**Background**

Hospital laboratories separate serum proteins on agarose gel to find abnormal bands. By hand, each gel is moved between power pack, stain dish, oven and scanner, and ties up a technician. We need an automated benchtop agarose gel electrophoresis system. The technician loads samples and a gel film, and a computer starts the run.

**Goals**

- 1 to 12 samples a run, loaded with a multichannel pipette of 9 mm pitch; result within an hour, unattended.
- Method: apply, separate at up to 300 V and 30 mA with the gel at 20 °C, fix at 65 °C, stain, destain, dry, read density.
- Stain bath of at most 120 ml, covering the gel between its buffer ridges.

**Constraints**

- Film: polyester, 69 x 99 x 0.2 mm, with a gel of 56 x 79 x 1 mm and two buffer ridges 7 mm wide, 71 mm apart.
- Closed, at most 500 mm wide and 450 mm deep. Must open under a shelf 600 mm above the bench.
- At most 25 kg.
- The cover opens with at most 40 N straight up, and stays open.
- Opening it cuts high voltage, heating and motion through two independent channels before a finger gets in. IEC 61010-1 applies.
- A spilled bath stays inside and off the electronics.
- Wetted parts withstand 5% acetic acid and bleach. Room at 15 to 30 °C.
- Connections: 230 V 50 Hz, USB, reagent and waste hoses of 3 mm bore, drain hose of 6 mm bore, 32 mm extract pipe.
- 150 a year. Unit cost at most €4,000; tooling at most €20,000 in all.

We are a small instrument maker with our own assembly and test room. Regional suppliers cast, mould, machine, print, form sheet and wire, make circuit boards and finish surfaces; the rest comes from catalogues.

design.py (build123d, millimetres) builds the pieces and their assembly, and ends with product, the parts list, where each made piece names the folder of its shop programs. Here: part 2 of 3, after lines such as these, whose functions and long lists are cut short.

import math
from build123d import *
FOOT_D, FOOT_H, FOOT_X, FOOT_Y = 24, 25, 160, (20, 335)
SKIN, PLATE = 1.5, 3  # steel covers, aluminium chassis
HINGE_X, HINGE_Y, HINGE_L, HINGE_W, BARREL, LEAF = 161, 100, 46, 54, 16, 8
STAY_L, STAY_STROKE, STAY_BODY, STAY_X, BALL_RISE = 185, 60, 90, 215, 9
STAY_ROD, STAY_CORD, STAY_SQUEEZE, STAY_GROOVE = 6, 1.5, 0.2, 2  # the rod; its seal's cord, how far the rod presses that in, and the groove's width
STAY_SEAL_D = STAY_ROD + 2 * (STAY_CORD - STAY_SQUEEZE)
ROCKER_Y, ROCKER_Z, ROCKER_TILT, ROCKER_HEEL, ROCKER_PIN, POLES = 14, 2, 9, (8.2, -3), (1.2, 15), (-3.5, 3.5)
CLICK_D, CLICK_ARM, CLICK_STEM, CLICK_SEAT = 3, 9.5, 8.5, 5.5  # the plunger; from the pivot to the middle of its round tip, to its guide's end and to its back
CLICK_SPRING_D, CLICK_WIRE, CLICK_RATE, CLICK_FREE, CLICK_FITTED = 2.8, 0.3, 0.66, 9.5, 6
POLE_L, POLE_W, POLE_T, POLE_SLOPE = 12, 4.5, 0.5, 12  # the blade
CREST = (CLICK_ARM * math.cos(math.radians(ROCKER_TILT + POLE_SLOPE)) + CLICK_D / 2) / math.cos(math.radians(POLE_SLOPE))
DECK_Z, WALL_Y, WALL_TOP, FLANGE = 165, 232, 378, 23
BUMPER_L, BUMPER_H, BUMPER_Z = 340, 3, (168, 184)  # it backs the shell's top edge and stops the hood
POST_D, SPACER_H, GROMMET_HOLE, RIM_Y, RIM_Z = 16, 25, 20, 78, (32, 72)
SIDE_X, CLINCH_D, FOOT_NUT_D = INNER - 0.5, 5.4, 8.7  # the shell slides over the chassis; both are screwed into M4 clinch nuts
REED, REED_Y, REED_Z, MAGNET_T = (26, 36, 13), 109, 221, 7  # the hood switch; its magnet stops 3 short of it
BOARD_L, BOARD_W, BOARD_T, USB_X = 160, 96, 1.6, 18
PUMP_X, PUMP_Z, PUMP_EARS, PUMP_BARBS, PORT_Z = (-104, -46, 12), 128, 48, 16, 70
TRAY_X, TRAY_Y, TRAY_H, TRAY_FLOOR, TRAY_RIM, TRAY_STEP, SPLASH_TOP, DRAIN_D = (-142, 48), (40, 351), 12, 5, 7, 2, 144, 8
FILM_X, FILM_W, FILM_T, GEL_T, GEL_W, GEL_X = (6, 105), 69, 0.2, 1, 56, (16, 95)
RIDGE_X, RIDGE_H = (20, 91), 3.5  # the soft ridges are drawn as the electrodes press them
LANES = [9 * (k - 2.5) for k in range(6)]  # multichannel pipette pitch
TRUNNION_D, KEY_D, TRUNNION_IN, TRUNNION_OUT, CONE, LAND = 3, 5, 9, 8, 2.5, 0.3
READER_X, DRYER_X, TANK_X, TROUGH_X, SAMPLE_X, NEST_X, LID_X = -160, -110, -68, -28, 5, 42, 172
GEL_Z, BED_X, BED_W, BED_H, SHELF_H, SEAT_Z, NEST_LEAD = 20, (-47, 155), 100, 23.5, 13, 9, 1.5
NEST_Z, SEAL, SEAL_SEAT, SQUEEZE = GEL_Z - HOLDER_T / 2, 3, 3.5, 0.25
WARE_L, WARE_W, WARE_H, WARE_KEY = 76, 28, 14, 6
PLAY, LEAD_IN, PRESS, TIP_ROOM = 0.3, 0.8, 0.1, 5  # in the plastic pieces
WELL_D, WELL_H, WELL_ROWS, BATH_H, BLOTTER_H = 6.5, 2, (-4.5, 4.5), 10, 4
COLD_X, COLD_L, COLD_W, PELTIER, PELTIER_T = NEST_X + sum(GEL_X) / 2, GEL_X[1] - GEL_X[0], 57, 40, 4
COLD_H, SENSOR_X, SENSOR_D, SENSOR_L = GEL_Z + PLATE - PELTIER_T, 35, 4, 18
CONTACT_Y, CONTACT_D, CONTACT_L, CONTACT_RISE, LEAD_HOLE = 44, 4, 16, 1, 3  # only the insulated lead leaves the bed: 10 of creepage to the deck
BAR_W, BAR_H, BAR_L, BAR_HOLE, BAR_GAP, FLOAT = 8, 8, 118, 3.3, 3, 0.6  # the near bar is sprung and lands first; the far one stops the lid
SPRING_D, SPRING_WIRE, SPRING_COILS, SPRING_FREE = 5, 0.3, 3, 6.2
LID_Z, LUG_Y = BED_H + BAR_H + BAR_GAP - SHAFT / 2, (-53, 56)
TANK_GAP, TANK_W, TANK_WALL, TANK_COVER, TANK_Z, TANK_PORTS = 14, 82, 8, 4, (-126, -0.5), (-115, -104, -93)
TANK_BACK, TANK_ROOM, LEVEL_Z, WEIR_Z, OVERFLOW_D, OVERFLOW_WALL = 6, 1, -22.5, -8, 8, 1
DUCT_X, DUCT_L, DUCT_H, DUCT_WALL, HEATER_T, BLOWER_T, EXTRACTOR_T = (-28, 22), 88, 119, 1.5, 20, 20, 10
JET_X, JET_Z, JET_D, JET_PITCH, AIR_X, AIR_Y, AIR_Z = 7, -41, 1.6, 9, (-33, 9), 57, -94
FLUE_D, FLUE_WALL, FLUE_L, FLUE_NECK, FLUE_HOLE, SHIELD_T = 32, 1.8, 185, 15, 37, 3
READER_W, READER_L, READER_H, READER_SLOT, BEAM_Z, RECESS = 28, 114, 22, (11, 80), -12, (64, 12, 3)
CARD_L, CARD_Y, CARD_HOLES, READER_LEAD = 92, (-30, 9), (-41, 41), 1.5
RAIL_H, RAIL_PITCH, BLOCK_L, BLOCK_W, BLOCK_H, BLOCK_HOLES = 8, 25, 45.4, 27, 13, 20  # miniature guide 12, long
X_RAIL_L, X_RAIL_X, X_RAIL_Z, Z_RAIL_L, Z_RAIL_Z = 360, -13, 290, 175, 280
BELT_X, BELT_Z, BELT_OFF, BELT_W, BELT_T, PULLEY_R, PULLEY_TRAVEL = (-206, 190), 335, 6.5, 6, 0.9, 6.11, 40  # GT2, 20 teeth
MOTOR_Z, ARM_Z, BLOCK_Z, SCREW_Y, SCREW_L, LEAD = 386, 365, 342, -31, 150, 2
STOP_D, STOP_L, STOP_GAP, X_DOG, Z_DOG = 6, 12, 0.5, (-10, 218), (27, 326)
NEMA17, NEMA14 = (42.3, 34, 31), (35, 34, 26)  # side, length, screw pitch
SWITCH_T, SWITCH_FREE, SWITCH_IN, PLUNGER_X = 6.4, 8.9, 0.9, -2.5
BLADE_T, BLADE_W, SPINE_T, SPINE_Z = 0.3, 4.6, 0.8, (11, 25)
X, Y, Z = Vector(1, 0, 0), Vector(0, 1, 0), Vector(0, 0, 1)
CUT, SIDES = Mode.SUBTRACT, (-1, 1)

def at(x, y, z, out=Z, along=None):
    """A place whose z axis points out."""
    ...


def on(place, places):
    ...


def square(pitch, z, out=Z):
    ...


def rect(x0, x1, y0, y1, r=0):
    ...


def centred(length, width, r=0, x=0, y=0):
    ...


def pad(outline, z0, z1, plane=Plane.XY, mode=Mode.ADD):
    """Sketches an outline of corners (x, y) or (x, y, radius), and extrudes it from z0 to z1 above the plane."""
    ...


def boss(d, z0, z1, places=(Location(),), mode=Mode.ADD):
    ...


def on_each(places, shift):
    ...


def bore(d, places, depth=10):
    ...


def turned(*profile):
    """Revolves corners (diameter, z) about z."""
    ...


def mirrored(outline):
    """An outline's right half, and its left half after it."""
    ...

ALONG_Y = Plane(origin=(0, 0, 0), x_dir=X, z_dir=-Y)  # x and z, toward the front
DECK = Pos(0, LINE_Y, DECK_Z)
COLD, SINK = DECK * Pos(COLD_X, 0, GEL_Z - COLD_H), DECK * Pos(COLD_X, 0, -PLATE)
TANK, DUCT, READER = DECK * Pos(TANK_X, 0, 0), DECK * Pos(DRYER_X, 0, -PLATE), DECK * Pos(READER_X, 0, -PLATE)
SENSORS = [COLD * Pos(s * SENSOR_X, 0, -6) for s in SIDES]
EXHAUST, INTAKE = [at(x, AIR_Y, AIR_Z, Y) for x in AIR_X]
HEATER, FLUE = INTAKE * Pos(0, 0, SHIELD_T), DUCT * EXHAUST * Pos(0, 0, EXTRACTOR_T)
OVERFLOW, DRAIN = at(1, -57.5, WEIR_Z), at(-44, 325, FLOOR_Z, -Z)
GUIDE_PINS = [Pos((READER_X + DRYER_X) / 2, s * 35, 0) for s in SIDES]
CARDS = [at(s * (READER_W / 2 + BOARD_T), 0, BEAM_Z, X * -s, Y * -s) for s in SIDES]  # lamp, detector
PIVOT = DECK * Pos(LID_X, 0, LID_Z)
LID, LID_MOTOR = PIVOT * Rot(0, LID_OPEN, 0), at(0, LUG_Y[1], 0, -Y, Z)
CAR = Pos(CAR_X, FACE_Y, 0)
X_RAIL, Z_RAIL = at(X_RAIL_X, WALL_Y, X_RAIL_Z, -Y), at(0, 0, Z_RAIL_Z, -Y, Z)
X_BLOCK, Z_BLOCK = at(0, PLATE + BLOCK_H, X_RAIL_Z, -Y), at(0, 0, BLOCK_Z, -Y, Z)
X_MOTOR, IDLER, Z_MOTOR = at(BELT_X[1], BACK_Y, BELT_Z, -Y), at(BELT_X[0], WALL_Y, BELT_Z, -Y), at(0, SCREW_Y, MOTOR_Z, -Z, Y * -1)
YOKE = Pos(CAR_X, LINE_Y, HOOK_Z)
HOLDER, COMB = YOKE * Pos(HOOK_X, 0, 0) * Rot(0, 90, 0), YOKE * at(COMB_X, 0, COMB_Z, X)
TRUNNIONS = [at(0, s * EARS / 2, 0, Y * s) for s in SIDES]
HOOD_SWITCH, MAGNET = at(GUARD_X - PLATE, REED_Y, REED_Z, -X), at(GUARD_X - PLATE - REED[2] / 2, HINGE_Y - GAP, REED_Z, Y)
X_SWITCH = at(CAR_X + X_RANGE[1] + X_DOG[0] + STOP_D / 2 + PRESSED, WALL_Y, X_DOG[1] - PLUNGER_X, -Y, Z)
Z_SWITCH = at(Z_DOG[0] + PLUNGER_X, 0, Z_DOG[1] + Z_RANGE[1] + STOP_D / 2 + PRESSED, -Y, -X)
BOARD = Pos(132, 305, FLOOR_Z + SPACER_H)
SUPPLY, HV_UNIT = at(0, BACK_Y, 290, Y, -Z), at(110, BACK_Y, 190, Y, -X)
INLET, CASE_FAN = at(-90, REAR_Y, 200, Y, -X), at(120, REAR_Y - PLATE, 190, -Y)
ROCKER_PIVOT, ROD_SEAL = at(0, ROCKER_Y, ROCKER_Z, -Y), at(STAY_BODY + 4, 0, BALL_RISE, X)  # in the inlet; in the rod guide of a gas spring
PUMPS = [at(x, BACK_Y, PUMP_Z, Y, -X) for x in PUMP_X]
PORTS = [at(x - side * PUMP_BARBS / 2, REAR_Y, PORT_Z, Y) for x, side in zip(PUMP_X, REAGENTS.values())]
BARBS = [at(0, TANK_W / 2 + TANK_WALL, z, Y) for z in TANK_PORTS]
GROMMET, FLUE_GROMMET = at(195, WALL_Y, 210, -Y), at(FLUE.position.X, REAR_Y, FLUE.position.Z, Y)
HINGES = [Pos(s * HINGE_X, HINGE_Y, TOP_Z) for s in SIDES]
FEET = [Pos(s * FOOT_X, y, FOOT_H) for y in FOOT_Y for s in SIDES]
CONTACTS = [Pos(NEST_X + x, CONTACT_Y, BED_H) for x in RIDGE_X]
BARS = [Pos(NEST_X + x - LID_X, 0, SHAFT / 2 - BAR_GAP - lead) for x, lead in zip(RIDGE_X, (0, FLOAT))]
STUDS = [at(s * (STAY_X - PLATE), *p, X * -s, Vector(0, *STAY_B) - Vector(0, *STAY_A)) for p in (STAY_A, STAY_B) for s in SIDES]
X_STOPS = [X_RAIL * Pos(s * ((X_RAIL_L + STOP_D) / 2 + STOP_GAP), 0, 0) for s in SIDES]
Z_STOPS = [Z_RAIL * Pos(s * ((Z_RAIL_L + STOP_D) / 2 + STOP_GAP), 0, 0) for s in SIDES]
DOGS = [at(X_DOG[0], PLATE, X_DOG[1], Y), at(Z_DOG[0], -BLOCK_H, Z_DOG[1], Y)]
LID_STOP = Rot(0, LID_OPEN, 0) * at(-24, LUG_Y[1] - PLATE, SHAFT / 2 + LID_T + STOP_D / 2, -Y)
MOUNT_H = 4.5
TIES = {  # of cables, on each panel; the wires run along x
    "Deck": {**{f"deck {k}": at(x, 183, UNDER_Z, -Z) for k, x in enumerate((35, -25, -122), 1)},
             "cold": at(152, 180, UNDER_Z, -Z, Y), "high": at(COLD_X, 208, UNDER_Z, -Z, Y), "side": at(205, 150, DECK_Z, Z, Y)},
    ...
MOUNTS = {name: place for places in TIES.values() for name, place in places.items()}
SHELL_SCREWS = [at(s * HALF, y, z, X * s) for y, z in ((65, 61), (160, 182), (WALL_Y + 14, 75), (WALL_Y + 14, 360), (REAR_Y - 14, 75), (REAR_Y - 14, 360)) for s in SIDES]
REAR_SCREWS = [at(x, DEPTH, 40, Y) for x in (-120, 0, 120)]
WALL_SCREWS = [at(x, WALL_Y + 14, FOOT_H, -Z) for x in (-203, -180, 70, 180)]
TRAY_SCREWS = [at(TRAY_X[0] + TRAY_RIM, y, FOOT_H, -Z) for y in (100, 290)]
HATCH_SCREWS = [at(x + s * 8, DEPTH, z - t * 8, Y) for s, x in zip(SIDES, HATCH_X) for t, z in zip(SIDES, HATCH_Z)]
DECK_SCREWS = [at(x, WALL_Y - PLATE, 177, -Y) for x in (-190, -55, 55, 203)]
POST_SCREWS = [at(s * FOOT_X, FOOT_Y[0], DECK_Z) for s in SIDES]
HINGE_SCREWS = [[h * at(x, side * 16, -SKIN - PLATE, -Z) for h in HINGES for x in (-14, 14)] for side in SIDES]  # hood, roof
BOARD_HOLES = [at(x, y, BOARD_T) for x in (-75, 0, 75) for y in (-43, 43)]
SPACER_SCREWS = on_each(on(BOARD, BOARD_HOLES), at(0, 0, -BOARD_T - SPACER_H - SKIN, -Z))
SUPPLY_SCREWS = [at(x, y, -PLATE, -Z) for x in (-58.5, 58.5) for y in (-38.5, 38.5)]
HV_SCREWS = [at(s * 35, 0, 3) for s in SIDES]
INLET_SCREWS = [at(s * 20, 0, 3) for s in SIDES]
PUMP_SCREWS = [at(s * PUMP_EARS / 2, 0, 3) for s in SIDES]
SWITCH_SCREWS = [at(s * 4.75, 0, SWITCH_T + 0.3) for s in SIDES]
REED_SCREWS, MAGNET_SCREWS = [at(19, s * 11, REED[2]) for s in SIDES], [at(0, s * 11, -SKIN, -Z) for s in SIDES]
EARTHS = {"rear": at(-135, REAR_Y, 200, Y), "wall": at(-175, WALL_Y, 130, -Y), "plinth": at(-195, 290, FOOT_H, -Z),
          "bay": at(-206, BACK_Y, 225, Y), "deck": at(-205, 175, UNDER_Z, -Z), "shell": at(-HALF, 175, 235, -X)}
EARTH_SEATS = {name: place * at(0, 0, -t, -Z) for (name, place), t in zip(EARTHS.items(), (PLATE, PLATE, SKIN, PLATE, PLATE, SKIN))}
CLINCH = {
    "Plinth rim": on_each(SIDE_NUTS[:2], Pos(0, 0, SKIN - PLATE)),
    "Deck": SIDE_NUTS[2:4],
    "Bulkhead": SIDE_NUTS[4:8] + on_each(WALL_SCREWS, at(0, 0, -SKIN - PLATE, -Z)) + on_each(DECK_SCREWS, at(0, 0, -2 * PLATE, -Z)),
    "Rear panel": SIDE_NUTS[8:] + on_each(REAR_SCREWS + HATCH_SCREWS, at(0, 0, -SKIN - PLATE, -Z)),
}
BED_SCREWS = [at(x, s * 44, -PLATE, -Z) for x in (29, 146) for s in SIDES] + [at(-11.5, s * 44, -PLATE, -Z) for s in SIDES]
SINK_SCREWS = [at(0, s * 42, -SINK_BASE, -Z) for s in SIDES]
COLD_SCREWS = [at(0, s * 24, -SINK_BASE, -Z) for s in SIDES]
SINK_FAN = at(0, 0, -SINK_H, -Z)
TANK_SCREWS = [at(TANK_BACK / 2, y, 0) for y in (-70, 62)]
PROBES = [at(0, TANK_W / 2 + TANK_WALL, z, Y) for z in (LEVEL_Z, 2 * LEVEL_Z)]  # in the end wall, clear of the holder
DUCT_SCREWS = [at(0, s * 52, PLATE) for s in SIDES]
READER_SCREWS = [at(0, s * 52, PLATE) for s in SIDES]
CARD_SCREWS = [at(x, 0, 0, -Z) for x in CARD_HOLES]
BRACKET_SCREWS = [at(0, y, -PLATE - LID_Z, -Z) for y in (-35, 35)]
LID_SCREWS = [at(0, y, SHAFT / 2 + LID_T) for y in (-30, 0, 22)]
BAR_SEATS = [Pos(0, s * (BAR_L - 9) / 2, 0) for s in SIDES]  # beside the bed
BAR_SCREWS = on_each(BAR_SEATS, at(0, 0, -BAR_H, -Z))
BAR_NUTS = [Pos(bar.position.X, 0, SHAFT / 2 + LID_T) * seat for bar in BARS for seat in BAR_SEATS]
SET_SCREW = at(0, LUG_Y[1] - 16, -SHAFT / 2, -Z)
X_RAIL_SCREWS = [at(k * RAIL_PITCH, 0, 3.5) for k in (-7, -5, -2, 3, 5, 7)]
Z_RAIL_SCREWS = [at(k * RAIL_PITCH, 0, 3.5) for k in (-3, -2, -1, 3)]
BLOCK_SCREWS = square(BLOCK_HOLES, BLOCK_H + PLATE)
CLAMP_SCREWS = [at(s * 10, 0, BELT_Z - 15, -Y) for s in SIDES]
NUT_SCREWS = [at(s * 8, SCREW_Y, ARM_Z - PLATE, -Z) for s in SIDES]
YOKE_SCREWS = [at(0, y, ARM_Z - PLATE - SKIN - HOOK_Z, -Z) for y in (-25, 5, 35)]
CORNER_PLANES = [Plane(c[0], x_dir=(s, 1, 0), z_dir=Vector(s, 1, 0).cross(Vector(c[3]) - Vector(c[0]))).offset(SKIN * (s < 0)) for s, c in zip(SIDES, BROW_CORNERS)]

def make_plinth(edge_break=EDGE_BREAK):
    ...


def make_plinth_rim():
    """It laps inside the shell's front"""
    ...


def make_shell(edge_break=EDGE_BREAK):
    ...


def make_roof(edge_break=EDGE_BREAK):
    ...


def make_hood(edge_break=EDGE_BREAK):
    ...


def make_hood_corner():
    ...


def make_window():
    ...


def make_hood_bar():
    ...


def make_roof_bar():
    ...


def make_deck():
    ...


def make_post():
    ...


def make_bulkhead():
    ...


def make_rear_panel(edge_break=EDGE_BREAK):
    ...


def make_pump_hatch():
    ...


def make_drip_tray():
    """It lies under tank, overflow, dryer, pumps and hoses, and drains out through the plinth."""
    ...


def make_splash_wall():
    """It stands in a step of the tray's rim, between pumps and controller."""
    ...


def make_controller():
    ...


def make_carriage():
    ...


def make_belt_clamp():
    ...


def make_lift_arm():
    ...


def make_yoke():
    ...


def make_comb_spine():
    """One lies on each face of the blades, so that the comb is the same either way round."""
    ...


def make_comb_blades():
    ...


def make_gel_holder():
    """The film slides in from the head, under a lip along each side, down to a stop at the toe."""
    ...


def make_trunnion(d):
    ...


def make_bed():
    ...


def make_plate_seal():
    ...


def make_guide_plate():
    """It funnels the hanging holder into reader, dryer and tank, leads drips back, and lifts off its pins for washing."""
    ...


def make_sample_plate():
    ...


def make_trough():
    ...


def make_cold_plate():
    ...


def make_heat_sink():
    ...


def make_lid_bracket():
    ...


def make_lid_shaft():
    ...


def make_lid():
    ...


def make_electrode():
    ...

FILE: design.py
def make_electrode_spring():
    return make_washer(SPRING_D - 2 * SPRING_WIRE, SPRING_D, BAR_GAP + FLOAT)


def tank_outline():
    side, (low, high) = TANK_W / 2 + TANK_WALL, TANK_Z
    rear, front = [[(side, low, 4), (side, under, 4), (side + ear, under, 2), (side + ear, -PLATE), (side, -PLATE), (side, high)] for ear, under in ((19, -14), (28, -20))]
    return rear + [(-y, *rest) for y, *rest in front[::-1]]


def make_tank():
    half, sump = TANK_W / 2, TANK_PORTS[0] - 2
    with BuildPart() as tank:
        pad(tank_outline(), -TANK_GAP / 2, TANK_GAP / 2 + TANK_BACK, Plane.YZ)
        floor = [(-half, TANK_PORTS[1] + 2, 3.5), (half - 9, TANK_PORTS[1] - 2, 2), (half - 9, sump - 1, 3.5), (half, sump - 1, 3.5)]  # it falls to a sump at the waste port
        pad(floor + [(half, TANK_Z[1]), (-half, TANK_Z[1])], -TANK_GAP / 2, TANK_GAP / 2, Plane.YZ, CUT)
        bore(5, BARBS, TANK_WALL + 2)
        bore(4, TANK_SCREWS, 20)
        bore(3, PROBES, TANK_WALL)
        pad(rect(-4, 6, OVERFLOW.position.Y - 5, 5 - half, 4.5), WEIR_Z, 0, mode=CUT)  # spillway
        bore(OVERFLOW_D, [OVERFLOW], 20)
    return tank.part


def make_overflow_pipe():
    return make_washer(OVERFLOW_D - 2 * OVERFLOW_WALL, OVERFLOW_D, WEIR_Z - TANK_Z[0])


def make_tank_cover():
    with BuildPart() as cover:
        side = TANK_W / 2 + TANK_WALL
        pad(mirrored([(side, TANK_Z[0], 4), (side, TANK_Z[1])]), -TANK_GAP / 2 - TANK_COVER, -TANK_GAP / 2, Plane.YZ)
    return cover.part


def make_dryer_duct():
    """Hot air fills a plenum and strikes the gel in jets. It is drawn off behind the film; drips leave by the floor."""
    (left, right), t, end, divide = DUCT_X, DUCT_WALL, DUCT_L / 2 - DUCT_WALL, sum(AIR_X) / 2
    box, (low, high), plenum = (AIR_X[0] - 21, AIR_X[1] + 21), (AIR_Z - 21, AIR_Z + 21), JET_X + t
    screws = on(INTAKE, square(32, 0)) + on(EXHAUST, square(32, 0))
    with BuildPart() as duct:
        pad(rect(left, right, -DUCT_L / 2, DUCT_L / 2, t), -DUCT_H, 0)
        pad(centred(10, 2 * AIR_Y, 4), -12, 0)
        pad(rect(*box, end, AIR_Y), low, high)
        pad([(end, 0), (-end, 0), (-end, low), (0, t - DUCT_H), (end, low)], left + t, JET_X, Plane.YZ, CUT)
        pad(rect(plenum, right - t, -end, end), low + t, -t, mode=CUT)
        for room, door in ((box[0] + t, divide - t / 2), (left + t, divide - t / 2)), ((divide + t / 2, box[1] - t), (plenum, right - t)):
            pad(rect(*room, end + t, AIR_Y - t), low + t, high - t, mode=CUT)
            pad(rect(*door, end, end + t), low + t, high - t, mode=CUT)
        boss(7.5, end + 1 - AIR_Y, -1, screws)
        bore(36, [INTAKE, EXHAUST], t)
        bore(2.3, screws, 12)
        bore(2.3, DUCT_SCREWS, 15)
        bore(6, [at(0, 0, -DUCT_H, -Z)])
        with BuildSketch(Plane.YZ.offset(JET_X)):
            with Locations((0, JET_Z)):
                with GridLocations(JET_PITCH, JET_PITCH, 7, 9):
                    Circle(JET_D / 2)
        extrude(amount=t, mode=CUT)
    return duct.part


def make_heat_shield():
    """It keeps the heater's frame off the nylon duct."""
    with BuildPart() as shield:
        pad(centred(42, 42, 3), 0, SHIELD_T)
        boss(34, 0, SHIELD_T, mode=CUT)
        bore(3.4, square(32, SHIELD_T))
    return shield.part


def make_flue_socket():
    spigot = FLUE_D - 2 * FLUE_WALL - 2 * PLAY
    with BuildPart() as socket:
        pad(centred(40, 40, 4), 0, 3)
        boss(37, 0, 3, mode=CUT)
        turned((36, 0), (39, 0), (39, 3), (FLUE_D, FLUE_NECK), (spigot, FLUE_NECK), (spigot, 2 * FLUE_NECK - 2), (spigot - 1, 2 * FLUE_NECK), (25, 2 * FLUE_NECK), (25, FLUE_NECK))
        bore(3.4, square(32, 3), 3)
    return socket.part


def make_flue():
    return make_washer(FLUE_D - 2 * FLUE_WALL, FLUE_D, FLUE_L)


def make_reader_block():
    length, height, deep = RECESS
    with BuildPart() as block:
        pad(centred(READER_W, READER_L), -READER_H, 0)
        pad(centred(*READER_SLOT, 4.5), -READER_H, 0, mode=CUT)
        chamfer(block.faces().sort_by(Axis.Z)[-1].inner_wires()[0].edges(), READER_LEAD)  # catches the hanging holder's toe
        for card in CARDS:
            pad(centred(length, height, 3.2), BOARD_T, BOARD_T + deep, Plane(card), CUT)
            bore(3, on(card, CARD_SCREWS), BOARD_T + 7.5)
        bore(4, [at(READER_W / 2, y, BEAM_Z, X) for y in LANES], READER_W)
        bore(4, READER_SCREWS, PLATE + 10)
    return block.part


def make_slit_mask():
    with BuildPart() as mask:
        pad(centred(RECESS[0] - 0.2, RECESS[1] - 0.2, 3.2), -BLADE_T, 0)
        for x in LANES:
            pad(centred(2.2, 0.4, 0, x), -BLADE_T, 0, mode=CUT)  # short enough to stay within the lane at all plays
    return mask.part


def make_reader_board():
    with BuildPart() as board:
        pad(rect(-CARD_L / 2, CARD_L / 2, *CARD_Y), 0, BOARD_T)
        bore(3.2, CARD_SCREWS)
    return board.part


# Bought parts


def make_screw(standard):
    kind, size = standard.split()[:2]
    d, length = map(float, size.lstrip("M").split("x"))
    with BuildPart() as screw:
        if kind == "ISO4026":
            boss(d, -length, 0)
            high = 0
        else:
            head, high = {"ISO7380": ({6: 10.5}.get(d, 1.9 * d), 0.55 * d), "ISO4762": ({2: 3.8, 3: 5.5, 4: 7}.get(d), d), "TAPPING": (5.5, 2.4)}[kind]
            crown = head if kind == "ISO4762" else 0.55 * head
            turned((0, -length), (d, -length), (d, 0), (head, 0), (head, 0.3 * high), (crown, high), (0, high))
        with BuildSketch(Plane.XY.offset(high)):
            RegularPolygon(0.3 * d, 6, major_radius=False)
        extrude(amount=-0.35 * d, mode=CUT)
    return screw.part


def make_nut(d, flats, high):
    with BuildPart() as nut:
        with BuildSketch():
            RegularPolygon(flats / 2, 6, major_radius=False)
            Circle(d / 2, mode=CUT)
        extrude(amount=high)
    return nut.part


def make_round(*profile):
    with BuildPart() as part:
        turned(*profile)
    return part.part


def make_pin(d, length):
    return make_round((0, 0), (d, 0), (d, length), (0, length))


def make_washer(hole, d, t):
    return make_round((hole, 0), (d, 0), (d, t), (hole, t))


def make_clinch_nut(d, shank, body, high):
    return make_round((d, -0.9), (shank, -0.9), (shank, 0), (body, 0), (body, high), (d, high))


def make_grommet(d, hole):
    return make_round((d, 2), (hole + 5, 2), (hole + 5, 0), (hole, 0), (hole, -PLATE), (hole + 2, -PLATE), (hole + 1, -PLATE - 2), (d, -PLATE - 2))


def make_standoff(length):
    return make_round((0, -5), (3, -5), (3, 0), (STOP_D, 0), (STOP_D, length), (0, length))


def make_bumper():
    with BuildPart() as bumper:
        pad(rect(-BUMPER_L / 2, BUMPER_L / 2, SKIN, SKIN + BUMPER_H), *BUMPER_Z)
    return bumper.part


def make_hot_label():
    with BuildPart() as label:
        pad([(-12.5, -11, 1.5), (12.5, -11, 1.5), (0, 10.7, 1.5)], 0, 0.2)
    return label.part


def make_foot():
    with BuildPart() as foot:
        turned((0, -FOOT_H), (FOOT_D - 2, -FOOT_H), (FOOT_D, 0), (6, 0), (6, 15), (0, 15))
        fillet(foot.edges().group_by(Axis.Z)[0], 2.5)
    return foot.part


def make_hinge_leaf(side):
    knuckle, axis = 10, at(0, 0, BARREL / 2, X)
    with BuildPart() as leaf:
        near, far = side * (BARREL / 2 + 0.3), side * HINGE_W / 2
        pad([(-HINGE_L / 2, near), (HINGE_L / 2, near), (HINGE_L / 2, far, 3), (-HINGE_L / 2, far, 3)], 0, LEAF)
        fillet(leaf.faces().sort_by(Axis.Z)[-1].edges().sort_by(lambda e: side * e.center().Y)[1:], 2)
        ends = [(-HINGE_L / 2, knuckle - HINGE_L / 2), (HINGE_L / 2 - knuckle, HINGE_L / 2)] if side > 0 else [(knuckle + 0.1 - HINGE_L / 2, HINGE_L / 2 - knuckle - 0.1)]
        for x0, x1 in ends:
            boss(BARREL, x0, x1, [axis])
            pad(rect(x0, x1, 0, near * 1.1), 0, LEAF - 2)
        stop = knuckle + 0.1 - HINGE_L / 2, HINGE_L / 2 - knuckle - 0.1
        if side > 0:  # a notch in the moving knuckle meets this tongue at 90 degrees
            pad(rect(*stop, 4.7, near), 0, BARREL / 2)
        else:
            pad(rect(*stop, 0, BARREL), 0, BARREL, mode=CUT)
            boss(9, *stop, [axis])
        boss(6 if side > 0 else 6.1, -HINGE_L / 2, HINGE_L / 2, [axis], Mode.ADD if side > 0 else CUT)
        bore(5, on(HINGES[0].inverse(), HINGE_SCREWS[side > 0][:2]), PLATE + SKIN + 6.5)
    return leaf.part


def ball_socket(way):
    boss(13, BALL_RISE - 2.5, BALL_RISE + 5.5)
    boss(8, 5, 16, [at(0, 0, BALL_RISE, X * way)])
    with Locations((0, 0, BALL_RISE)):
        Sphere(4.1, mode=CUT)


def make_ball_stud():
    with BuildPart() as stud:
        turned((0, -10), (6, -10), (6, 0), (9, 0), (9, 3), (4.3, 3), (4.3, BALL_RISE), (0, BALL_RISE))
        with Locations((0, 0, BALL_RISE)):
            Sphere(4)
    return stud.part


def make_stay_tube():
    axis = [at(16, 0, BALL_RISE, X)]
    with BuildPart() as tube:
        ball_socket(1)
        boss(15, 0, STAY_BODY, axis)
        boss(12, 4, STAY_BODY - 16, axis, CUT)
        boss(STAY_ROD + 0.1, 4, STAY_BODY, axis, CUT)
        boss(STAY_SEAL_D, -STAY_GROOVE / 2, STAY_GROOVE / 2, [ROD_SEAL], CUT)
    return tube.part


def make_rod_seal():
    with BuildPart() as seal:
        Torus((STAY_SEAL_D - STAY_CORD) / 2, STAY_CORD / 2)
    return seal.part


def make_stay_rod():
    axis, piston = [at(0, 0, BALL_RISE, -X)], STAY_L - STAY_BODY
    with BuildPart() as rod:
        ball_socket(-1)
        boss(STAY_ROD, 16, piston, axis)
        boss(11.9, piston, piston + 6, axis)
    return rod.part


def make_rail(length):
    with BuildPart() as rail:
        pad(mirrored([(6, 0), (6, 3.6), (5, 4.6), (5, 5.4), (6, 6.4), (6, RAIL_H)]), -length / 2, length / 2, Plane.YZ)
        with Locations((0, 0, RAIL_H)):
            with GridLocations(RAIL_PITCH, 0, int((length - 10) // RAIL_PITCH) + 1, 1):
                CounterBoreHole(1.75, 3, 4.5)
    return rail.part


def make_rail_block():
    with BuildPart() as block:
        pad(centred(BLOCK_L, BLOCK_W), 3, BLOCK_H)
        pad(mirrored([(6.05, 0), (6.05, 3.65), (5.05, 4.65), (5.05, 5.35), (6.05, 6.35), (6.05, RAIL_H + 0.05)]), -BLOCK_L, BLOCK_L, Plane.YZ, CUT)
        bore(3, square(BLOCK_HOLES, BLOCK_H), 3.5)
    return block.part


def make_stepper(side, length, pitch, shaft):
    with BuildPart() as motor:
        pad(centred(side, side), -length, 0)
        chamfer(motor.edges().filter_by(Axis.Z), 4)
        boss(22, 0, 2)
        boss(shaft + 0.1, -length + 6, 2, mode=CUT)
        bore(3, square(pitch, 0), 4.5)
    return motor.part


def make_motor_shaft():
    with BuildPart() as shaft:
        boss(5, -27.9, 24)
        pad(rect(2, 3, -3, 3), 9, 24, mode=CUT)
    return shaft.part


def make_lead_nut():
    with BuildPart() as nut:
        turned((8, -1.5), (10.2, -1.5), (10.2, 0), (22, 0), (22, 3.5), (10.2, 3.5), (10.2, 13.5), (8, 13.5))
        bore(3, [Pos(s * 8, 0, 3.5) for s in SIDES])
    return nut.part


def make_pulley(hub):
    drum = 2 * PULLEY_R
    with BuildPart() as pulley:
        turned((5.05, 2), (16, 2), (16, 3), (drum, 3), (drum, 10), (16, 10), (16, 11 + hub), (5.05, 11 + hub))
        if hub:
            bore(3, [at(8, 0, 11 + hub / 2, X)], 8)
    return pulley.part


def make_belt():
    with BuildPart() as belt:
        with BuildSketch():
            SlotCenterToCenter(BELT_X[1] - BELT_X[0], 2 * (PULLEY_R + BELT_T))
            SlotCenterToCenter(BELT_X[1] - BELT_X[0], 2 * PULLEY_R, mode=CUT)
        extrude(amount=BELT_W / 2, both=True)
    return belt.part


def make_switch():
    with BuildPart() as case:
        pad(rect(-9.9, 9.9, -2.9, 7.3), 0, SWITCH_T)
        for x in -8, 0.8, 8:
            pad(centred(0.5, 6.4, 0, x, -6.1), 1.6, 4.8)
        bore(2.35, SWITCH_SCREWS)
        bore(2.1, [at(PLUNGER_X, 7.3, SWITCH_T / 2, Y)], 4)
    return case.part


def make_hood_switch():
    with BuildPart() as switch:
        pad(rect(0, REED[0], -REED[1] / 2, REED[1] / 2, 2), 0, REED[2])
        bore(3.4, REED_SCREWS, REED[2])
    return switch.part


def make_hood_magnet():
    with BuildPart() as magnet:
        pad(centred(REED[2], REED[1], 2), 0, MAGNET_T)
        bore(3, MAGNET_SCREWS, MAGNET_T)
    return magnet.part


def make_fan(side, thick, pitch, hole):
    with BuildPart() as fan:
        pad(centred(side, side, 4), 0, thick)
        boss(side - 3, 0, thick, mode=CUT)
        boss(side / 2, 0, thick - 1)
        with PolarLocations(side * 0.37, 3):
            Box(side * 0.26, 3, 2, align=(Align.CENTER, Align.CENTER, Align.MIN))
        with Locations(*[Rot(0, 0, k * 360 / 7) * Pos(side * 0.33, 0, thick * 0.58) * Rot(40, 0, 0) for k in range(7)]):
            Box(side * 0.22, thick * 0.7, 1)
        bore(hole, square(pitch, thick), thick)
    return fan.part


def make_heater():
    with BuildPart() as heater:
        pad(centred(40, 40, 3), 0, HEATER_T)
        for k in range(-3, 4):
            pad(centred(2.6, 26, 0, 3.6 * k), 0, HEATER_T, mode=CUT)
        bore(3.4, square(32, HEATER_T), HEATER_T)
    return heater.part


def make_peltier():
    with BuildPart() as module:
        pad(centred(PELTIER, PELTIER), 0, PELTIER_T)
        for s in SIDES:  # leads, turned down past the heat sink
            boss(1.6, 0, 16, [at(PELTIER / 2, s * 17, PELTIER_T / 2, X)])
            boss(1.6, -6, PELTIER_T / 2, [Pos(SENSOR_X, s * 17, 0)])
    return module.part


def make_pump():
    with BuildPart() as pump:
        pad([(-28, -5, 3), (-10, -18, 6), (10, -18, 6), (28, -5, 3), (28, 5, 3), (10, 18, 6), (-10, 18, 6), (-28, 5, 3)], 0, 3)
        turned((0, -42), (27.5, -42), (27.5, 0), (32, 0), (32, 21), (28, 23), (0, 23))
        barbs = [at(s * PUMP_BARBS / 2, -27, 14, -Y) for s in SIDES]
        boss(3.6, -16, 0, barbs)
        bore(2.2, barbs, 16)
        bore(3.4, PUMP_SCREWS)
    return pump.part


def barb(z, way):
    return [(3.2, z), (3.2, z + 4 * way), (3.8, z + 4 * way), (2.9, z + 8 * way), (2.2, z + 8 * way)]


def make_drain_elbow():
    tail = [at(0, 0, 8, -Y)]
    with BuildPart() as elbow:
        turned((0, -TRAY_FLOOR), (DRAIN_D, -TRAY_FLOOR), (DRAIN_D, 0), (12, 0), (12, 13), (0, 13))
        boss(7, 0, 22, tail)
        boss(5.5, -TRAY_FLOOR, 11, mode=CUT)
        boss(5, 0, 22, tail, CUT)
    return elbow.part


def make_supply():
    with BuildPart() as supply:
        pad(rect(-79.5, 62.5, -48.5, 48.5), 0, 30)
        pad(rect(62.5, 79.5, -45, 25), 0, 22)  # covered terminals
        with Locations((-8.5, 0, 30)):
            with GridLocations(12, 0, 10, 1):
                Box(4, 76, 4, mode=CUT)
        bore(3, SUPPLY_SCREWS, PLATE + 2.5)
    return supply.part


def make_hv_unit():
    with BuildPart() as unit:
        pad(centred(80, 40, 3), 0, 3)
        pad(centred(60, 40, 2), 3, 22)
        bore(3.4, HV_SCREWS)
    return unit.part


def flanks(depth):
    """The line of a contact blade whose crest lies so far under the rocker's pivot."""
    return [(x, -depth - abs(x) * math.tan(math.radians(POLE_SLOPE))) for x in (-POLE_L / 2, 0, POLE_L / 2)]


def make_inlet():
    (pin, span), heel = ROCKER_PIN, Vector(ROCKER_HEEL).rotate(Axis.Z, -ROCKER_TILT)
    with BuildPart() as inlet:  # IEC 60320 C14
        pad(mirrored([(15.5, -26, 2), (25, 0, 4), (15.5, 26, 2)]), 0, 3)
        pad(centred(27, 47, 2.3), -24, 0)
        pad(mirrored([(12.3, -21.8), (12.3, -10.2), (7.3, -5.2)]), -13.5, 3, mode=CUT)
        for x, y in (-7, -15.5), (7, -15.5), (0, -11.5):
            pad(centred(2, 4, 0, x, y), -13.5, 1.5)
        for x, y in (-7, 14), (7, 14), (0, -11.5):
            pad(centred(0.8, 4.8, 0, x, y), -32, -24)
        pad(centred(24, 8, 0, 0, 0.3), 2.5, 3, mode=CUT)  # fuse drawer
        pad(centred(19.2, 13, 0, 0, ROCKER_Y), ROCKER_Z + heel.Y, 3, mode=CUT)  # its floor stops the rocker both ways
        for y in POLES:
            pad(flanks(CREST + POLE_T) + mirrored([(POLE_L / 2, 0)]), y - POLE_W / 2 - 0.2, y + POLE_W / 2 + 0.2, Plane(ROCKER_PIVOT), CUT)
        boss(pin + 0.1, -span / 2 - 0.1, span / 2 + 0.1, [ROCKER_PIVOT], CUT)
        bore(3.4, INLET_SCREWS)
    return inlet.part


def make_rocker():
    (pin, span), stems = ROCKER_PIN, [Pos(0, y, 0) for y in POLES]
    with BuildPart() as rocker:
        pad([(0, 1.8), *mirrored([(8.8, 3.2), ROCKER_HEEL])], -6.4, 6.4, Plane.XZ)
        boss(pin, -span / 2, span / 2, [ALONG_Y.location])
        boss(POLE_W, -CLICK_STEM, 0, stems)
        boss(CLICK_D + 0.1, -CLICK_STEM, CLICK_FITTED - CLICK_SEAT, stems, CUT)
    return rocker.part


def make_rocker_plunger():
    with BuildPart() as plunger:
        boss(CLICK_D, CLICK_SEAT - CLICK_ARM - CLICK_D / 2, 0)
        fillet(plunger.edges().sort_by(Axis.Z)[0], CLICK_D / 2)
    return plunger.part


def make_contact_blade():
    with BuildPart() as blade:
        pad(flanks(CREST + POLE_T) + flanks(CREST)[::-1], -POLE_W / 2, POLE_W / 2)
    return blade.part


def make_tie_mount():
    with BuildPart() as mount:
        pad(centred(19, 19, 2), 0, 1.2)
        pad(centred(9, 5), 1.2, MOUNT_H)
        pad(centred(4.5, 5), 1.2, MOUNT_H - 1.3, mode=CUT)
    return mount.part


def make_film():
    with BuildPart() as film:
        pad(rect(*FILM_X, -FILM_W / 2, FILM_W / 2, 3), 0, FILM_T)
        pad(rect(*GEL_X, -GEL_W / 2, GEL_W / 2), FILM_T, FILM_T + GEL_T)
        for x in RIDGE_X:  # buffer ridges
            pad(centred(7, GEL_W, 0, x), FILM_T, RIDGE_H)
    return film.part


def make_blotter():
    with BuildPart() as blotter:
        pad(centred(10, 60, 3.2), 0, 3)
    return blotter.part


if __name__ == "__main__":
    def many(units, seats):
        return [s for unit in units for s in on(unit, seats)]

    SCREWS = {  # set screws, and the screws of hinges, gantry and lid drive, have a nylon locking patch
        "Shell screw": ("ISO7380 M4x8", SHELL_SCREWS),
        "Rear screw": ("ISO7380 M4x8", REAR_SCREWS),
        "Hatch screw": ("ISO7380 M4x8", HATCH_SCREWS),
        "Tray screw": ("ISO7380 M4x12", TRAY_SCREWS),
        "Bulkhead screw": ("ISO7380 M4x8", WALL_SCREWS),
        "Deck screw": ("ISO7380 M4x10", DECK_SCREWS),
        "Post screw": ("ISO7380 M6x16", POST_SCREWS),
        "Hood screw": ("ISO7380 M5x10", HINGE_SCREWS[0]),
        "Roof screw": ("ISO7380 M5x10", HINGE_SCREWS[1]),
        "Spacer screw": ("ISO7380 M3x8", SPACER_SCREWS),
        "Board screw": ("ISO7380 M3x8", on(BOARD, BOARD_HOLES)),
        "Supply screw": ("ISO7380 M3x5", on(SUPPLY, SUPPLY_SCREWS)),
        "Module screw": ("ISO7380 M3x6", on(HV_UNIT, HV_SCREWS)),
        "Inlet screw": ("ISO7380 M3x8", on(INLET, INLET_SCREWS)),
        "Earth stud": ("ISO7380 M4x12", list(EARTHS.values())),
        "Pump screw": ("ISO7380 M3x6", many(PUMPS, PUMP_SCREWS)),
        "Fan screw": ("ISO7380 M4x35", on(CASE_FAN, square(50, -PLATE, -Z))),
        "Sink fan screw": ("ISO7380 M4x35", on(SINK * SINK_FAN, square(50, 25))),
        "Dryer screw": ("TAPPING 2.9x50", on(DUCT * HEATER, square(32, HEATER_T + BLOWER_T))),
        "Flue screw": ("TAPPING 2.9x22", on(FLUE, square(32, 3))),
        "Hood switch screw": ("ISO7380 M3x16", on(HOOD_SWITCH, REED_SCREWS)),
        "Magnet screw": ("ISO7380 M3x6", on(MAGNET, MAGNET_SCREWS)),
        "Switch screw": ("ISO4762 M2x12", many([X_SWITCH, CAR * Z_SWITCH], SWITCH_SCREWS)),
        "Bed screw": ("ISO7380 M4x12", on(DECK, BED_SCREWS)),
        "Sink screw": ("ISO4762 M3x10", on(SINK, SINK_SCREWS)),
        "Peltier screw": ("ISO4762 M3x16", on(SINK, COLD_SCREWS)),
        "Tank screw": ("ISO7380 M4x12", on(TANK, TANK_SCREWS)),
        "Duct screw": ("TAPPING 2.9x13", on(DUCT, DUCT_SCREWS)),
        "Reader screw": ("ISO7380 M4x10", on(READER, READER_SCREWS)),
        "Card screw": ("ISO7380 M3x6", many(on(READER, CARDS), CARD_SCREWS)),
        "Bracket screw": ("ISO7380 M3x6", on(PIVOT, BRACKET_SCREWS)),
        "Lid screw": ("ISO7380 M3x10", on(LID, LID_SCREWS)),
        "Electrode screw": ("ISO4762 M3x20", many(on(LID, BARS), BAR_SCREWS)),
        "Shaft set screw": ("ISO4026 M3x4", [LID * SET_SCREW]),
        "Pulley set screw": ("ISO4026 M3x6", [X_MOTOR * at(8, 0, PLATE + 14.5, X)]),
        "Lid motor screw": ("ISO7380 M3x6", on(PIVOT * LID_MOTOR, square(NEMA14[2], PLATE))),
        "Traverse motor screw": ("ISO7380 M3x6", on(X_MOTOR, square(NEMA17[2], PLATE))),
        "Lift motor screw": ("ISO7380 M3x6", on(CAR * Z_MOTOR, square(NEMA17[2], PLATE))),
        "Traverse rail screw": ("ISO4762 M3x8", on(X_RAIL, X_RAIL_SCREWS)),
        "Lift rail screw": ("ISO4762 M3x8", on(CAR * Z_RAIL, Z_RAIL_SCREWS)),
        "Carriage screw": ("ISO7380 M3x6", on(CAR * X_BLOCK, BLOCK_SCREWS)),
        "Arm screw": ("ISO7380 M3x6", on(CAR * Z_BLOCK, BLOCK_SCREWS)),
        "Clamp screw": ("TAPPING 2.9x9.5", on(CAR, CLAMP_SCREWS)),
        "Nut screw": ("ISO4762 M3x6", on(CAR, NUT_SCREWS)),
        "Yoke screw": ("ISO7380 M3x6", on(YOKE, YOKE_SCREWS)),
    }

    def copies(shape, places):
        return [p * shape for p in places]

    def screws(name):
        return copies(make_screw(SCREWS[name][0]), SCREWS[name][1])

    SWITCHES = [X_SWITCH, CAR * Z_SWITCH]
    PLUNGERS = on_each(SWITCHES, at(PLUNGER_X, SWITCH_FREE, SWITCH_T / 2, -Y))
    SPRINGS = on(LID * BARS[1], BAR_SEATS)
    ROCKER = INLET * Pos(0, ROCKER_Y, ROCKER_Z) * Rot(0, -ROCKER_TILT, 0)
    CLICK_SEATS = [ROCKER * Pos(0, y, -CLICK_SEAT) for y in POLES]
    LID_SHAFT = LID * at(0, LUG_Y[1], 0, -Y, -Z)

    assembly = Compound(children=[
        make_plinth(),  # Plinth-1
        make_plinth_rim(),  # Plinth rim-1
        make_shell(),  # Shell-1
        make_roof(),  # Roof-1
        make_hood(),  # Hood-1
        *copies(make_hood_corner(), [p.location for p in CORNER_PLANES]),  # Hood corner
        make_window(),  # Window-1
        make_hood_bar(),  # Hood bar-1
        make_roof_bar(),  # Roof bar-1
        *copies(make_foot(), FEET),  # Foot
        *copies(make_clinch_nut(6, FOOT_NUT_D, 11, 4), on_each(FEET[2:], Pos(0, 0, SKIN))),  # Foot nut
        *copies(make_hinge_leaf(1), HINGES),  # Hinge fixed leaf
        *copies(make_hinge_leaf(-1), HINGES),  # Hinge moving leaf
        *copies(make_ball_stud(), STUDS),  # Ball stud
        *copies(make_nut(6, 10, 7), on_each(STUDS, at(0, 0, -PLATE, -Z))),  # Stud nut
        *copies(make_stay_tube(), STUDS[:2]),  # Gas spring tube
        *copies(make_stay_rod(), STUDS[2:]),  # Gas spring rod
        *copies(make_rod_seal(), on_each(STUDS[:2], ROD_SEAL)),  # Rod seal
        make_bumper(),  # Bumper-1
        DECK * Pos(COLD_X, -70, 0) * make_hot_label(),  # Hot label-1
        HOOD_SWITCH * make_hood_switch(),  # Hood switch-1

        MAGNET * make_hood_magnet(),  # Hood magnet-1
        make_deck(),  # Deck-1
        *copies(make_post(), on_each(FEET[:2], Pos(0, 0, SKIN))),  # Post
        make_bulkhead(),  # Bulkhead-1
        make_rear_panel(),  # Rear panel-1
        make_pump_hatch(),  # Pump hatch-1
        make_drip_tray(),  # Drip tray-1
        make_splash_wall(),  # Splash wall-1
        DRAIN * make_drain_elbow(),  # Drain elbow-1
        BOARD * make_controller(),  # Controller-1
        *copies(make_nut(3, 5.5, SPACER_H), on_each(on(BOARD, BOARD_HOLES), Pos(0, 0, -BOARD_T - SPACER_H))),  # Board spacer
        SUPPLY * make_supply(),  # Power supply-1
        HV_UNIT * make_hv_unit(),  # High-voltage module-1
        INLET * make_inlet(),  # Mains inlet-1
        ROCKER * make_rocker(),  # Mains rocker-1
        *copies(make_washer(CLICK_SPRING_D - 2 * CLICK_WIRE, CLICK_SPRING_D, CLICK_FITTED), CLICK_SEATS),  # Rocker spring
        *copies(make_rocker_plunger(), CLICK_SEATS),  # Rocker plunger
        *copies(make_contact_blade(), [INLET * Pos(0, y, 0) * ROCKER_PIVOT for y in POLES]),  # Contact blade
        *copies(make_washer(4.3, 8, 0.5), EARTH_SEATS.values()),  # Earth washer
        *copies(make_nut(4, 7, 3.2), many(EARTH_SEATS.values(), [Pos(0, 0, 0.5), Pos(0, 0, 4.5)])),  # Earth nut
        *copies(make_clinch_nut(4, CLINCH_D, 7.9, 2), sum(CLINCH.values(), [])),  # Clinch nut
        *copies(make_nut(4, 7, 5), on(CASE_FAN, square(50, 25))),  # Fan nut
        *copies(make_nut(6, 10, 3), on_each(PORTS, at(0, 0, -PLATE, -Z))),  # Port nut
        GROMMET * make_grommet(15, GROMMET_HOLE),  # Grommet-1
        FLUE_GROMMET * make_grommet(FLUE_D - 2 * SQUEEZE, FLUE_HOLE),  # Flue grommet-1
        *copies(make_fan(60, 25, 50, 4.3), [CASE_FAN, SINK * SINK_FAN]),  # Cooling fan
        *copies(make_pump(), PUMPS),  # Pump
        *copies(make_round(*barb(3, 1)[::-1], (10, 3), (10, 0), (6, 0), (6, -7), *barb(-7, -1)), PORTS),  # Reagent port
        *copies(make_tie_mount(), MOUNTS.values()),  # Tie mount
        DECK * make_bed(),  # Bed-1
        DECK * Pos(COLD_X, 0, NEST_Z - SEAL_SEAT) * make_plate_seal(),  # Plate seal-1
        DECK * make_guide_plate(),  # Guide plate-1
        *copies(make_standoff(15), on(DECK, GUIDE_PINS)),  # Guide pin
        DECK * Pos(SAMPLE_X, 0, SEAT_Z) * make_sample_plate(),  # Sample plate-1
        DECK * Pos(TROUGH_X, 0, SEAT_Z) * make_trough(),  # Wash trough-1
        DECK * Pos(TROUGH_X + 6, 0, SEAT_Z + WARE_H - BLOTTER_H) * make_blotter(),  # Blotter-1
        COLD * make_cold_plate(),  # Cold plate-1
        SINK * make_peltier(),  # Peltier module-1
        SINK * make_heat_sink(),  # Heat sink-1
        SENSORS[0] * make_pin(SENSOR_D, SENSOR_L),  # Plate sensor-1
        SENSORS[1] * make_pin(SENSOR_D, SENSOR_L),  # Plate cut-out-1
        *copies(make_round((0, -CONTACT_L), (CONTACT_D, -CONTACT_L), (CONTACT_D, -0.5), (2.55, -0.5), (2.55, -9), (0, -9)), on(DECK, CONTACTS)),  # Contact barrel
        *copies(make_pin(2.5, 7), on_each(on(DECK, CONTACTS), Pos(0, 0, CONTACT_RISE - 7))),  # Contact plunger
        PIVOT * make_lid_bracket(),  # Lid bracket-1
        PIVOT * LID_MOTOR * make_stepper(*NEMA14, 5),  # Lid motor-1
        LID_SHAFT * make_motor_shaft(),  # Lid motor shaft-1
        LID * make_lid_shaft(),  # Lid shaft-1
        LID * at(0, LUG_Y[0] - 1, 0, Y) * make_pin(5, 16),  # Lid pin-1
        PIVOT * at(0, LUG_Y[0] + PLATE, 0, Y) * make_round((5.05, 1), (11, 1), (11, 0), (7.02, 0), (7.02, -4), (5.05, -4)),  # Lid bush-1
        LID * make_lid(),  # Electrode lid-1
        *copies(make_electrode(), on(LID, BARS)),  # Electrode
        *copies(make_washer(3.2, 6, BAR_GAP), on(LID * BARS[0], BAR_SEATS)),  # Electrode spacer
        *copies(make_electrode_spring(), SPRINGS),  # Electrode spring
        *copies(make_nut(3, 5.5, 4), on(LID, BAR_NUTS)),  # Electrode nut
        TANK * make_tank(),  # Stain tank-1
        TANK * make_tank_cover(),  # Tank cover-1
        TANK * OVERFLOW * Rot(180, 0, 0) * make_overflow_pipe(),  # Overflow pipe-1
        *copies(make_round((0, -9), (3, -9), (3, 0), (6, 0), (6, 5), (0, 5)), on(TANK, PROBES)),  # Level probe
        *copies(make_round(*barb(3, 1)[::-1], (8, 3), (8, 0), (5, 0), (5, -6), (2.2, -6)), on(TANK, BARBS)),  # Tank barb
        DUCT * make_dryer_duct(),  # Dryer duct-1
        DUCT * INTAKE * make_heat_shield(),  # Heat shield-1
        DUCT * HEATER * make_heater(),  # Dryer heater-1
        DUCT * HEATER * Pos(0, 0, HEATER_T) * make_fan(40, BLOWER_T, 32, 3.4),  # Dryer fan-1
        DUCT * EXHAUST * make_fan(40, EXTRACTOR_T, 32, 3.4),  # Exhaust fan-1
        FLUE * make_flue_socket(),  # Flue socket-1
        FLUE * Pos(0, 0, FLUE_NECK) * make_flue(),  # Flue-1
        READER * make_reader_block(),  # Reader block-1
        READER * CARDS[1] * Pos(0, 0, BOARD_T + RECESS[2]) * make_slit_mask(),  # Slit mask-1
        READER * CARDS[0] * make_reader_board(),  # Lamp board-1
        READER * CARDS[1] * make_reader_board(),  # Detector board-1
        X_RAIL * make_rail(X_RAIL_L),  # Traverse rail-1
        CAR * X_BLOCK * make_rail_block(),  # Traverse block-1
        X_MOTOR * make_stepper(*NEMA17, 5),  # Traverse motor-1
        X_MOTOR * make_motor_shaft(),  # Traverse motor shaft-1
        X_MOTOR * Pos(0, 0, PLATE) * make_pulley(7),  # Pulley-1
        IDLER * make_pulley(0),  # Idler-1
        IDLER * Pos(0, 0, 1.5) * make_round((0, -8), (4, -8), (4, 0), (5, 0), (5, 10), (9, 10), (9, 14), (0, 14)),  # Idler screw-1
        IDLER * make_washer(4.2, 8, 1.5),  # Idler spacer-1
        IDLER * at(0, 0, -PLATE, -Z) * make_nut(4, 7, 3.2),  # Idler nut-1
        at(sum(BELT_X) / 2, WALL_Y - BELT_OFF, BELT_Z, -Y) * make_belt(),  # Belt-1
        CAR * make_carriage(),  # Carriage-1
        CAR * make_belt_clamp(),  # Belt clamp-1
        CAR * Z_RAIL * make_rail(Z_RAIL_L),  # Lift rail-1
        CAR * Z_BLOCK * make_rail_block(),  # Lift block-1
        CAR * Z_MOTOR * make_stepper(*NEMA17, 8),  # Lift motor-1
        CAR * Z_MOTOR * Pos(0, 0, -27.9) * make_pin(8, SCREW_L + 27.9),  # Lead screw-1
        CAR * Pos(0, SCREW_Y, ARM_Z) * make_lead_nut(),  # Lead nut-1
        CAR * make_lift_arm(),  # Lift arm-1
        YOKE * make_yoke(),  # Yoke-1
        *copies(make_standoff(STOP_L), X_STOPS + on(CAR, Z_STOPS + DOGS) + [PIVOT * LID_STOP]),  # Stop post
        *copies(make_switch(), SWITCHES),  # Switch
        *copies(make_washer(2.2, 5, 0.3), on_each(many(SWITCHES, SWITCH_SCREWS), Pos(0, 0, -0.3))),  # Switch washer
        *copies(make_nut(2, 4, 1.6), on_each(many(SWITCHES, SWITCH_SCREWS), at(0, 0, -0.3 - SWITCH_T - PLATE, -Z))),  # Switch nut
        *copies(make_pin(2, 4), PLUNGERS),  # Switch plunger
        *copies(make_comb_spine(), [COMB, COMB * Rot(0, 180, 0)]),  # Comb spine
        COMB * make_comb_blades(),  # Comb blades-1
        HOLDER * make_gel_holder(),  # Gel holder-1
        HOLDER * TRUNNIONS[0] * make_trunnion(TRUNNION_D),  # Trunnion-1
        HOLDER * TRUNNIONS[1] * make_trunnion(KEY_D),  # Thick trunnion-1
        HOLDER * make_film(),  # Gel film-1
        *screws("Shell screw"),  # Shell screw
        *screws("Rear screw"),  # Rear screw
        *screws("Hatch screw"),  # Hatch screw
        *screws("Tray screw"),  # Tray screw
        *screws("Bulkhead screw"),  # Bulkhead screw
        *screws("Deck screw"),  # Deck screw
        *screws("Post screw"),  # Post screw
        *screws("Hood screw"),  # Hood screw
        *screws("Roof screw"),  # Roof screw
        *screws("Spacer screw"),  # Spacer screw
        *screws("Board screw"),  # Board screw
        *screws("Supply screw"),  # Supply screw
        *screws("Module screw"),  # Module screw
        *screws("Inlet screw"),  # Inlet screw
        *screws("Earth stud"),  # Earth stud
        *screws("Pump screw"),  # Pump screw
        *screws("Fan screw"),  # Fan screw
        *screws("Sink fan screw"),  # Sink fan screw
        *screws("Dryer screw"),  # Dryer screw
        *screws("Flue screw"),  # Flue screw
        *screws("Hood switch screw"),  # Hood switch screw
        *screws("Magnet screw"),  # Magnet screw
        *screws("Switch screw"),  # Switch screw
        *screws("Bed screw"),  # Bed screw
        *screws("Sink screw"),  # Sink screw
        *screws("Peltier screw"),  # Peltier screw
        *screws("Tank screw"),  # Tank screw
        *screws("Duct screw"),  # Duct screw
        *screws("Reader screw"),  # Reader screw
        *screws("Card screw"),  # Card screw
        *screws("Bracket screw"),  # Bracket screw
        *screws("Lid screw"),  # Lid screw
        *screws("Electrode screw"),  # Electrode screw
        *screws("Shaft set screw"),  # Shaft set screw
        *screws("Pulley set screw"),  # Pulley set screw
        *screws("Lid motor screw"),  # Lid motor screw
        *screws("Traverse motor screw"),  # Traverse motor screw
        *screws("Lift motor screw"),  # Lift motor screw
        *screws("Traverse rail screw"),  # Traverse rail screw
        *screws("Lift rail screw"),  # Lift rail screw
        *screws("Carriage screw"),  # Carriage screw
        *screws("Arm screw"),  # Arm screw
        *screws("Clamp screw"),  # Clamp screw
        *screws("Nut screw"),  # Nut screw
        *screws("Yoke screw"),  # Yoke screw
    ])

    def each(name, *numbers):
        """Copies by name: the given ones, or all screws of that name."""
        return [f"{name}-{k}" for k in numbers or range(1, len(SCREWS[name][1]) + 1)]

    def first(*names):
        return [f"{name}-1" for name in names]

    def way(place, axis=Z):
        return [round(v, 6) for v in (place * Pos(axis)).position - place.position]

    def spot(place, *point):
        return [round(v, 3) for v in (place * Pos(*point)).position]

    def put(names, side, travel=60, **more):
        return {"put": names if isinstance(names, list) else [names if names[0] == "@" or names[-1].isdigit() else f"{names}-1"], "from": list(side), "travel": travel, **more}

    def screwed(name, *numbers, **more):
        """A step for each way that these screws go in."""
        standard, seats = SCREWS[name]
        ways = {}
        for copy in each(name, *numbers):
            ways.setdefault(tuple(way(seats[int(copy.split("-")[-1]) - 1])), []).append(copy)
        return [put(names, side, float(standard.split()[1].split("x")[1]) + 1, **more) for side, names in ways.items()]

    def switch(k, side):
        pair = 2 * k - 1, 2 * k
        return [put([f"Switch-{k}", f"Switch plunger-{k}"], side, 10), put(each("Switch washer", *pair), side, 5), *screwed("Switch screw", *pair), put(each("Switch nut", *pair), -side, 5)]

    def earthed(name):
        k, side = list(EARTHS).index(name) + 1, way(EARTH_SEATS[name])
        return [*screwed("Earth stud", k), *[put(copy, side, 12) for copy in each("Earth washer", k) + each("Earth nut", 2 * k - 1, 2 * k)]]

    def clinched(host):
        """The clinch nuts of a panel, and their seats."""
        seats = sum(CLINCH.values(), [])
        return [(f"Clinch nut-{seats.index(seat) + 1}", seat) for seat in CLINCH[host]]

    def stuck(host):
        """The tie mounts of a panel, and their seats."""
        return [(f"Tie mount-{list(MOUNTS).index(name) + 1}", seat) for name, seat in TIES.get(host, {}).items()]

    def panel(host):
        return [{"put": first(host)}, *[put(copy, way(seat), 5) for copy, seat in clinched(host) + stuck(host)]]

    def made(name, material, finish):
        return {name: {"folder": name.lower().replace(" ", "_"), "material": material, "finish": finish}}

    def bought(what, material, finish, grams, *threads, **more):
        return {"bought": what, "material": material, "finish": finish, "grams": grams, **({"threads": list(threads)} if threads else {}), **more}

    def thread(d, z0, z1, place=Location(), male=False, pitch=None):
        return {"male": male, "d": d, "pitch": pitch or {3: 0.5, 4: 0.7, 5: 0.8, 6: 1, 8: 1.25}[d], "from": spot(place, 0, 0, z0), "to": spot(place, 0, 0, z1)}

    def tapped(d, places, z0, z1):
        return [thread(d, z0, z1, p) for p in places]

    def joint(name, kind, parent, place, axis, span=None, **more):
        return {"name": name, "type": kind, "on": parent, "moves": name, "at": list(place), "axis": list(axis), **({"range": span} if span else {}), **more}

    STEEL, SHEET, BAR, POM, WHITE, SILVER = "steel DC01", "aluminium 5052-H32", "aluminium 6061-T6", "acetal (POM)", "#e8e8e6 paint", "aluminium"
    HINGE = "stop hinge 46 x 54, stops at 90 degrees, chrome-plated zinc, tapped M5 from below"
    STAY = "gas spring 6/15, stroke 60, length 185, 60 N, ball sockets"
    X_GUIDE, Z_GUIDE = [f"profile rail and carriage miniature 12, long, {n} long, 3.72 kN" for n in (X_RAIL_L, Z_RAIL_L)]
    X_DRIVE, Z_DRIVE = "stepper motor NEMA 17 with leads, 1.3 A, 0.26 N m", "stepper motor NEMA 17 with lead screw Tr8 x 2 x 150 and nut, 1.3 A, 0.26 N m"
    LID_DRIVE = "stepper motor NEMA 14 with leads, 0.8 A, 0.18 N m"
    MICRO, SPRUNG = "snap-action microswitch with pin plunger, 5 A 250 V, 1.5 N", "spring contact pin 4 x 16, knurled barrel, gold-plated, stroke 2, 0.4 N, 3 A, with lead"
    MAINS = f"IEC appliance inlet with switch and fuse, C14, 10 A, screwed, prewired, fuse T2A, rocker 3 N, springs {CLICK_RATE} N/mm, free length {CLICK_FREE}"

    def act(name, joint, start, stop, grip, place, by, curve, hold="Plinth-1", source="worked"):
        return {"act": name, "joint": joint, "from": start, "to": stop, "grip": grip, "at": place, "hold": hold, "by": by, "curve": curve, "source": source}
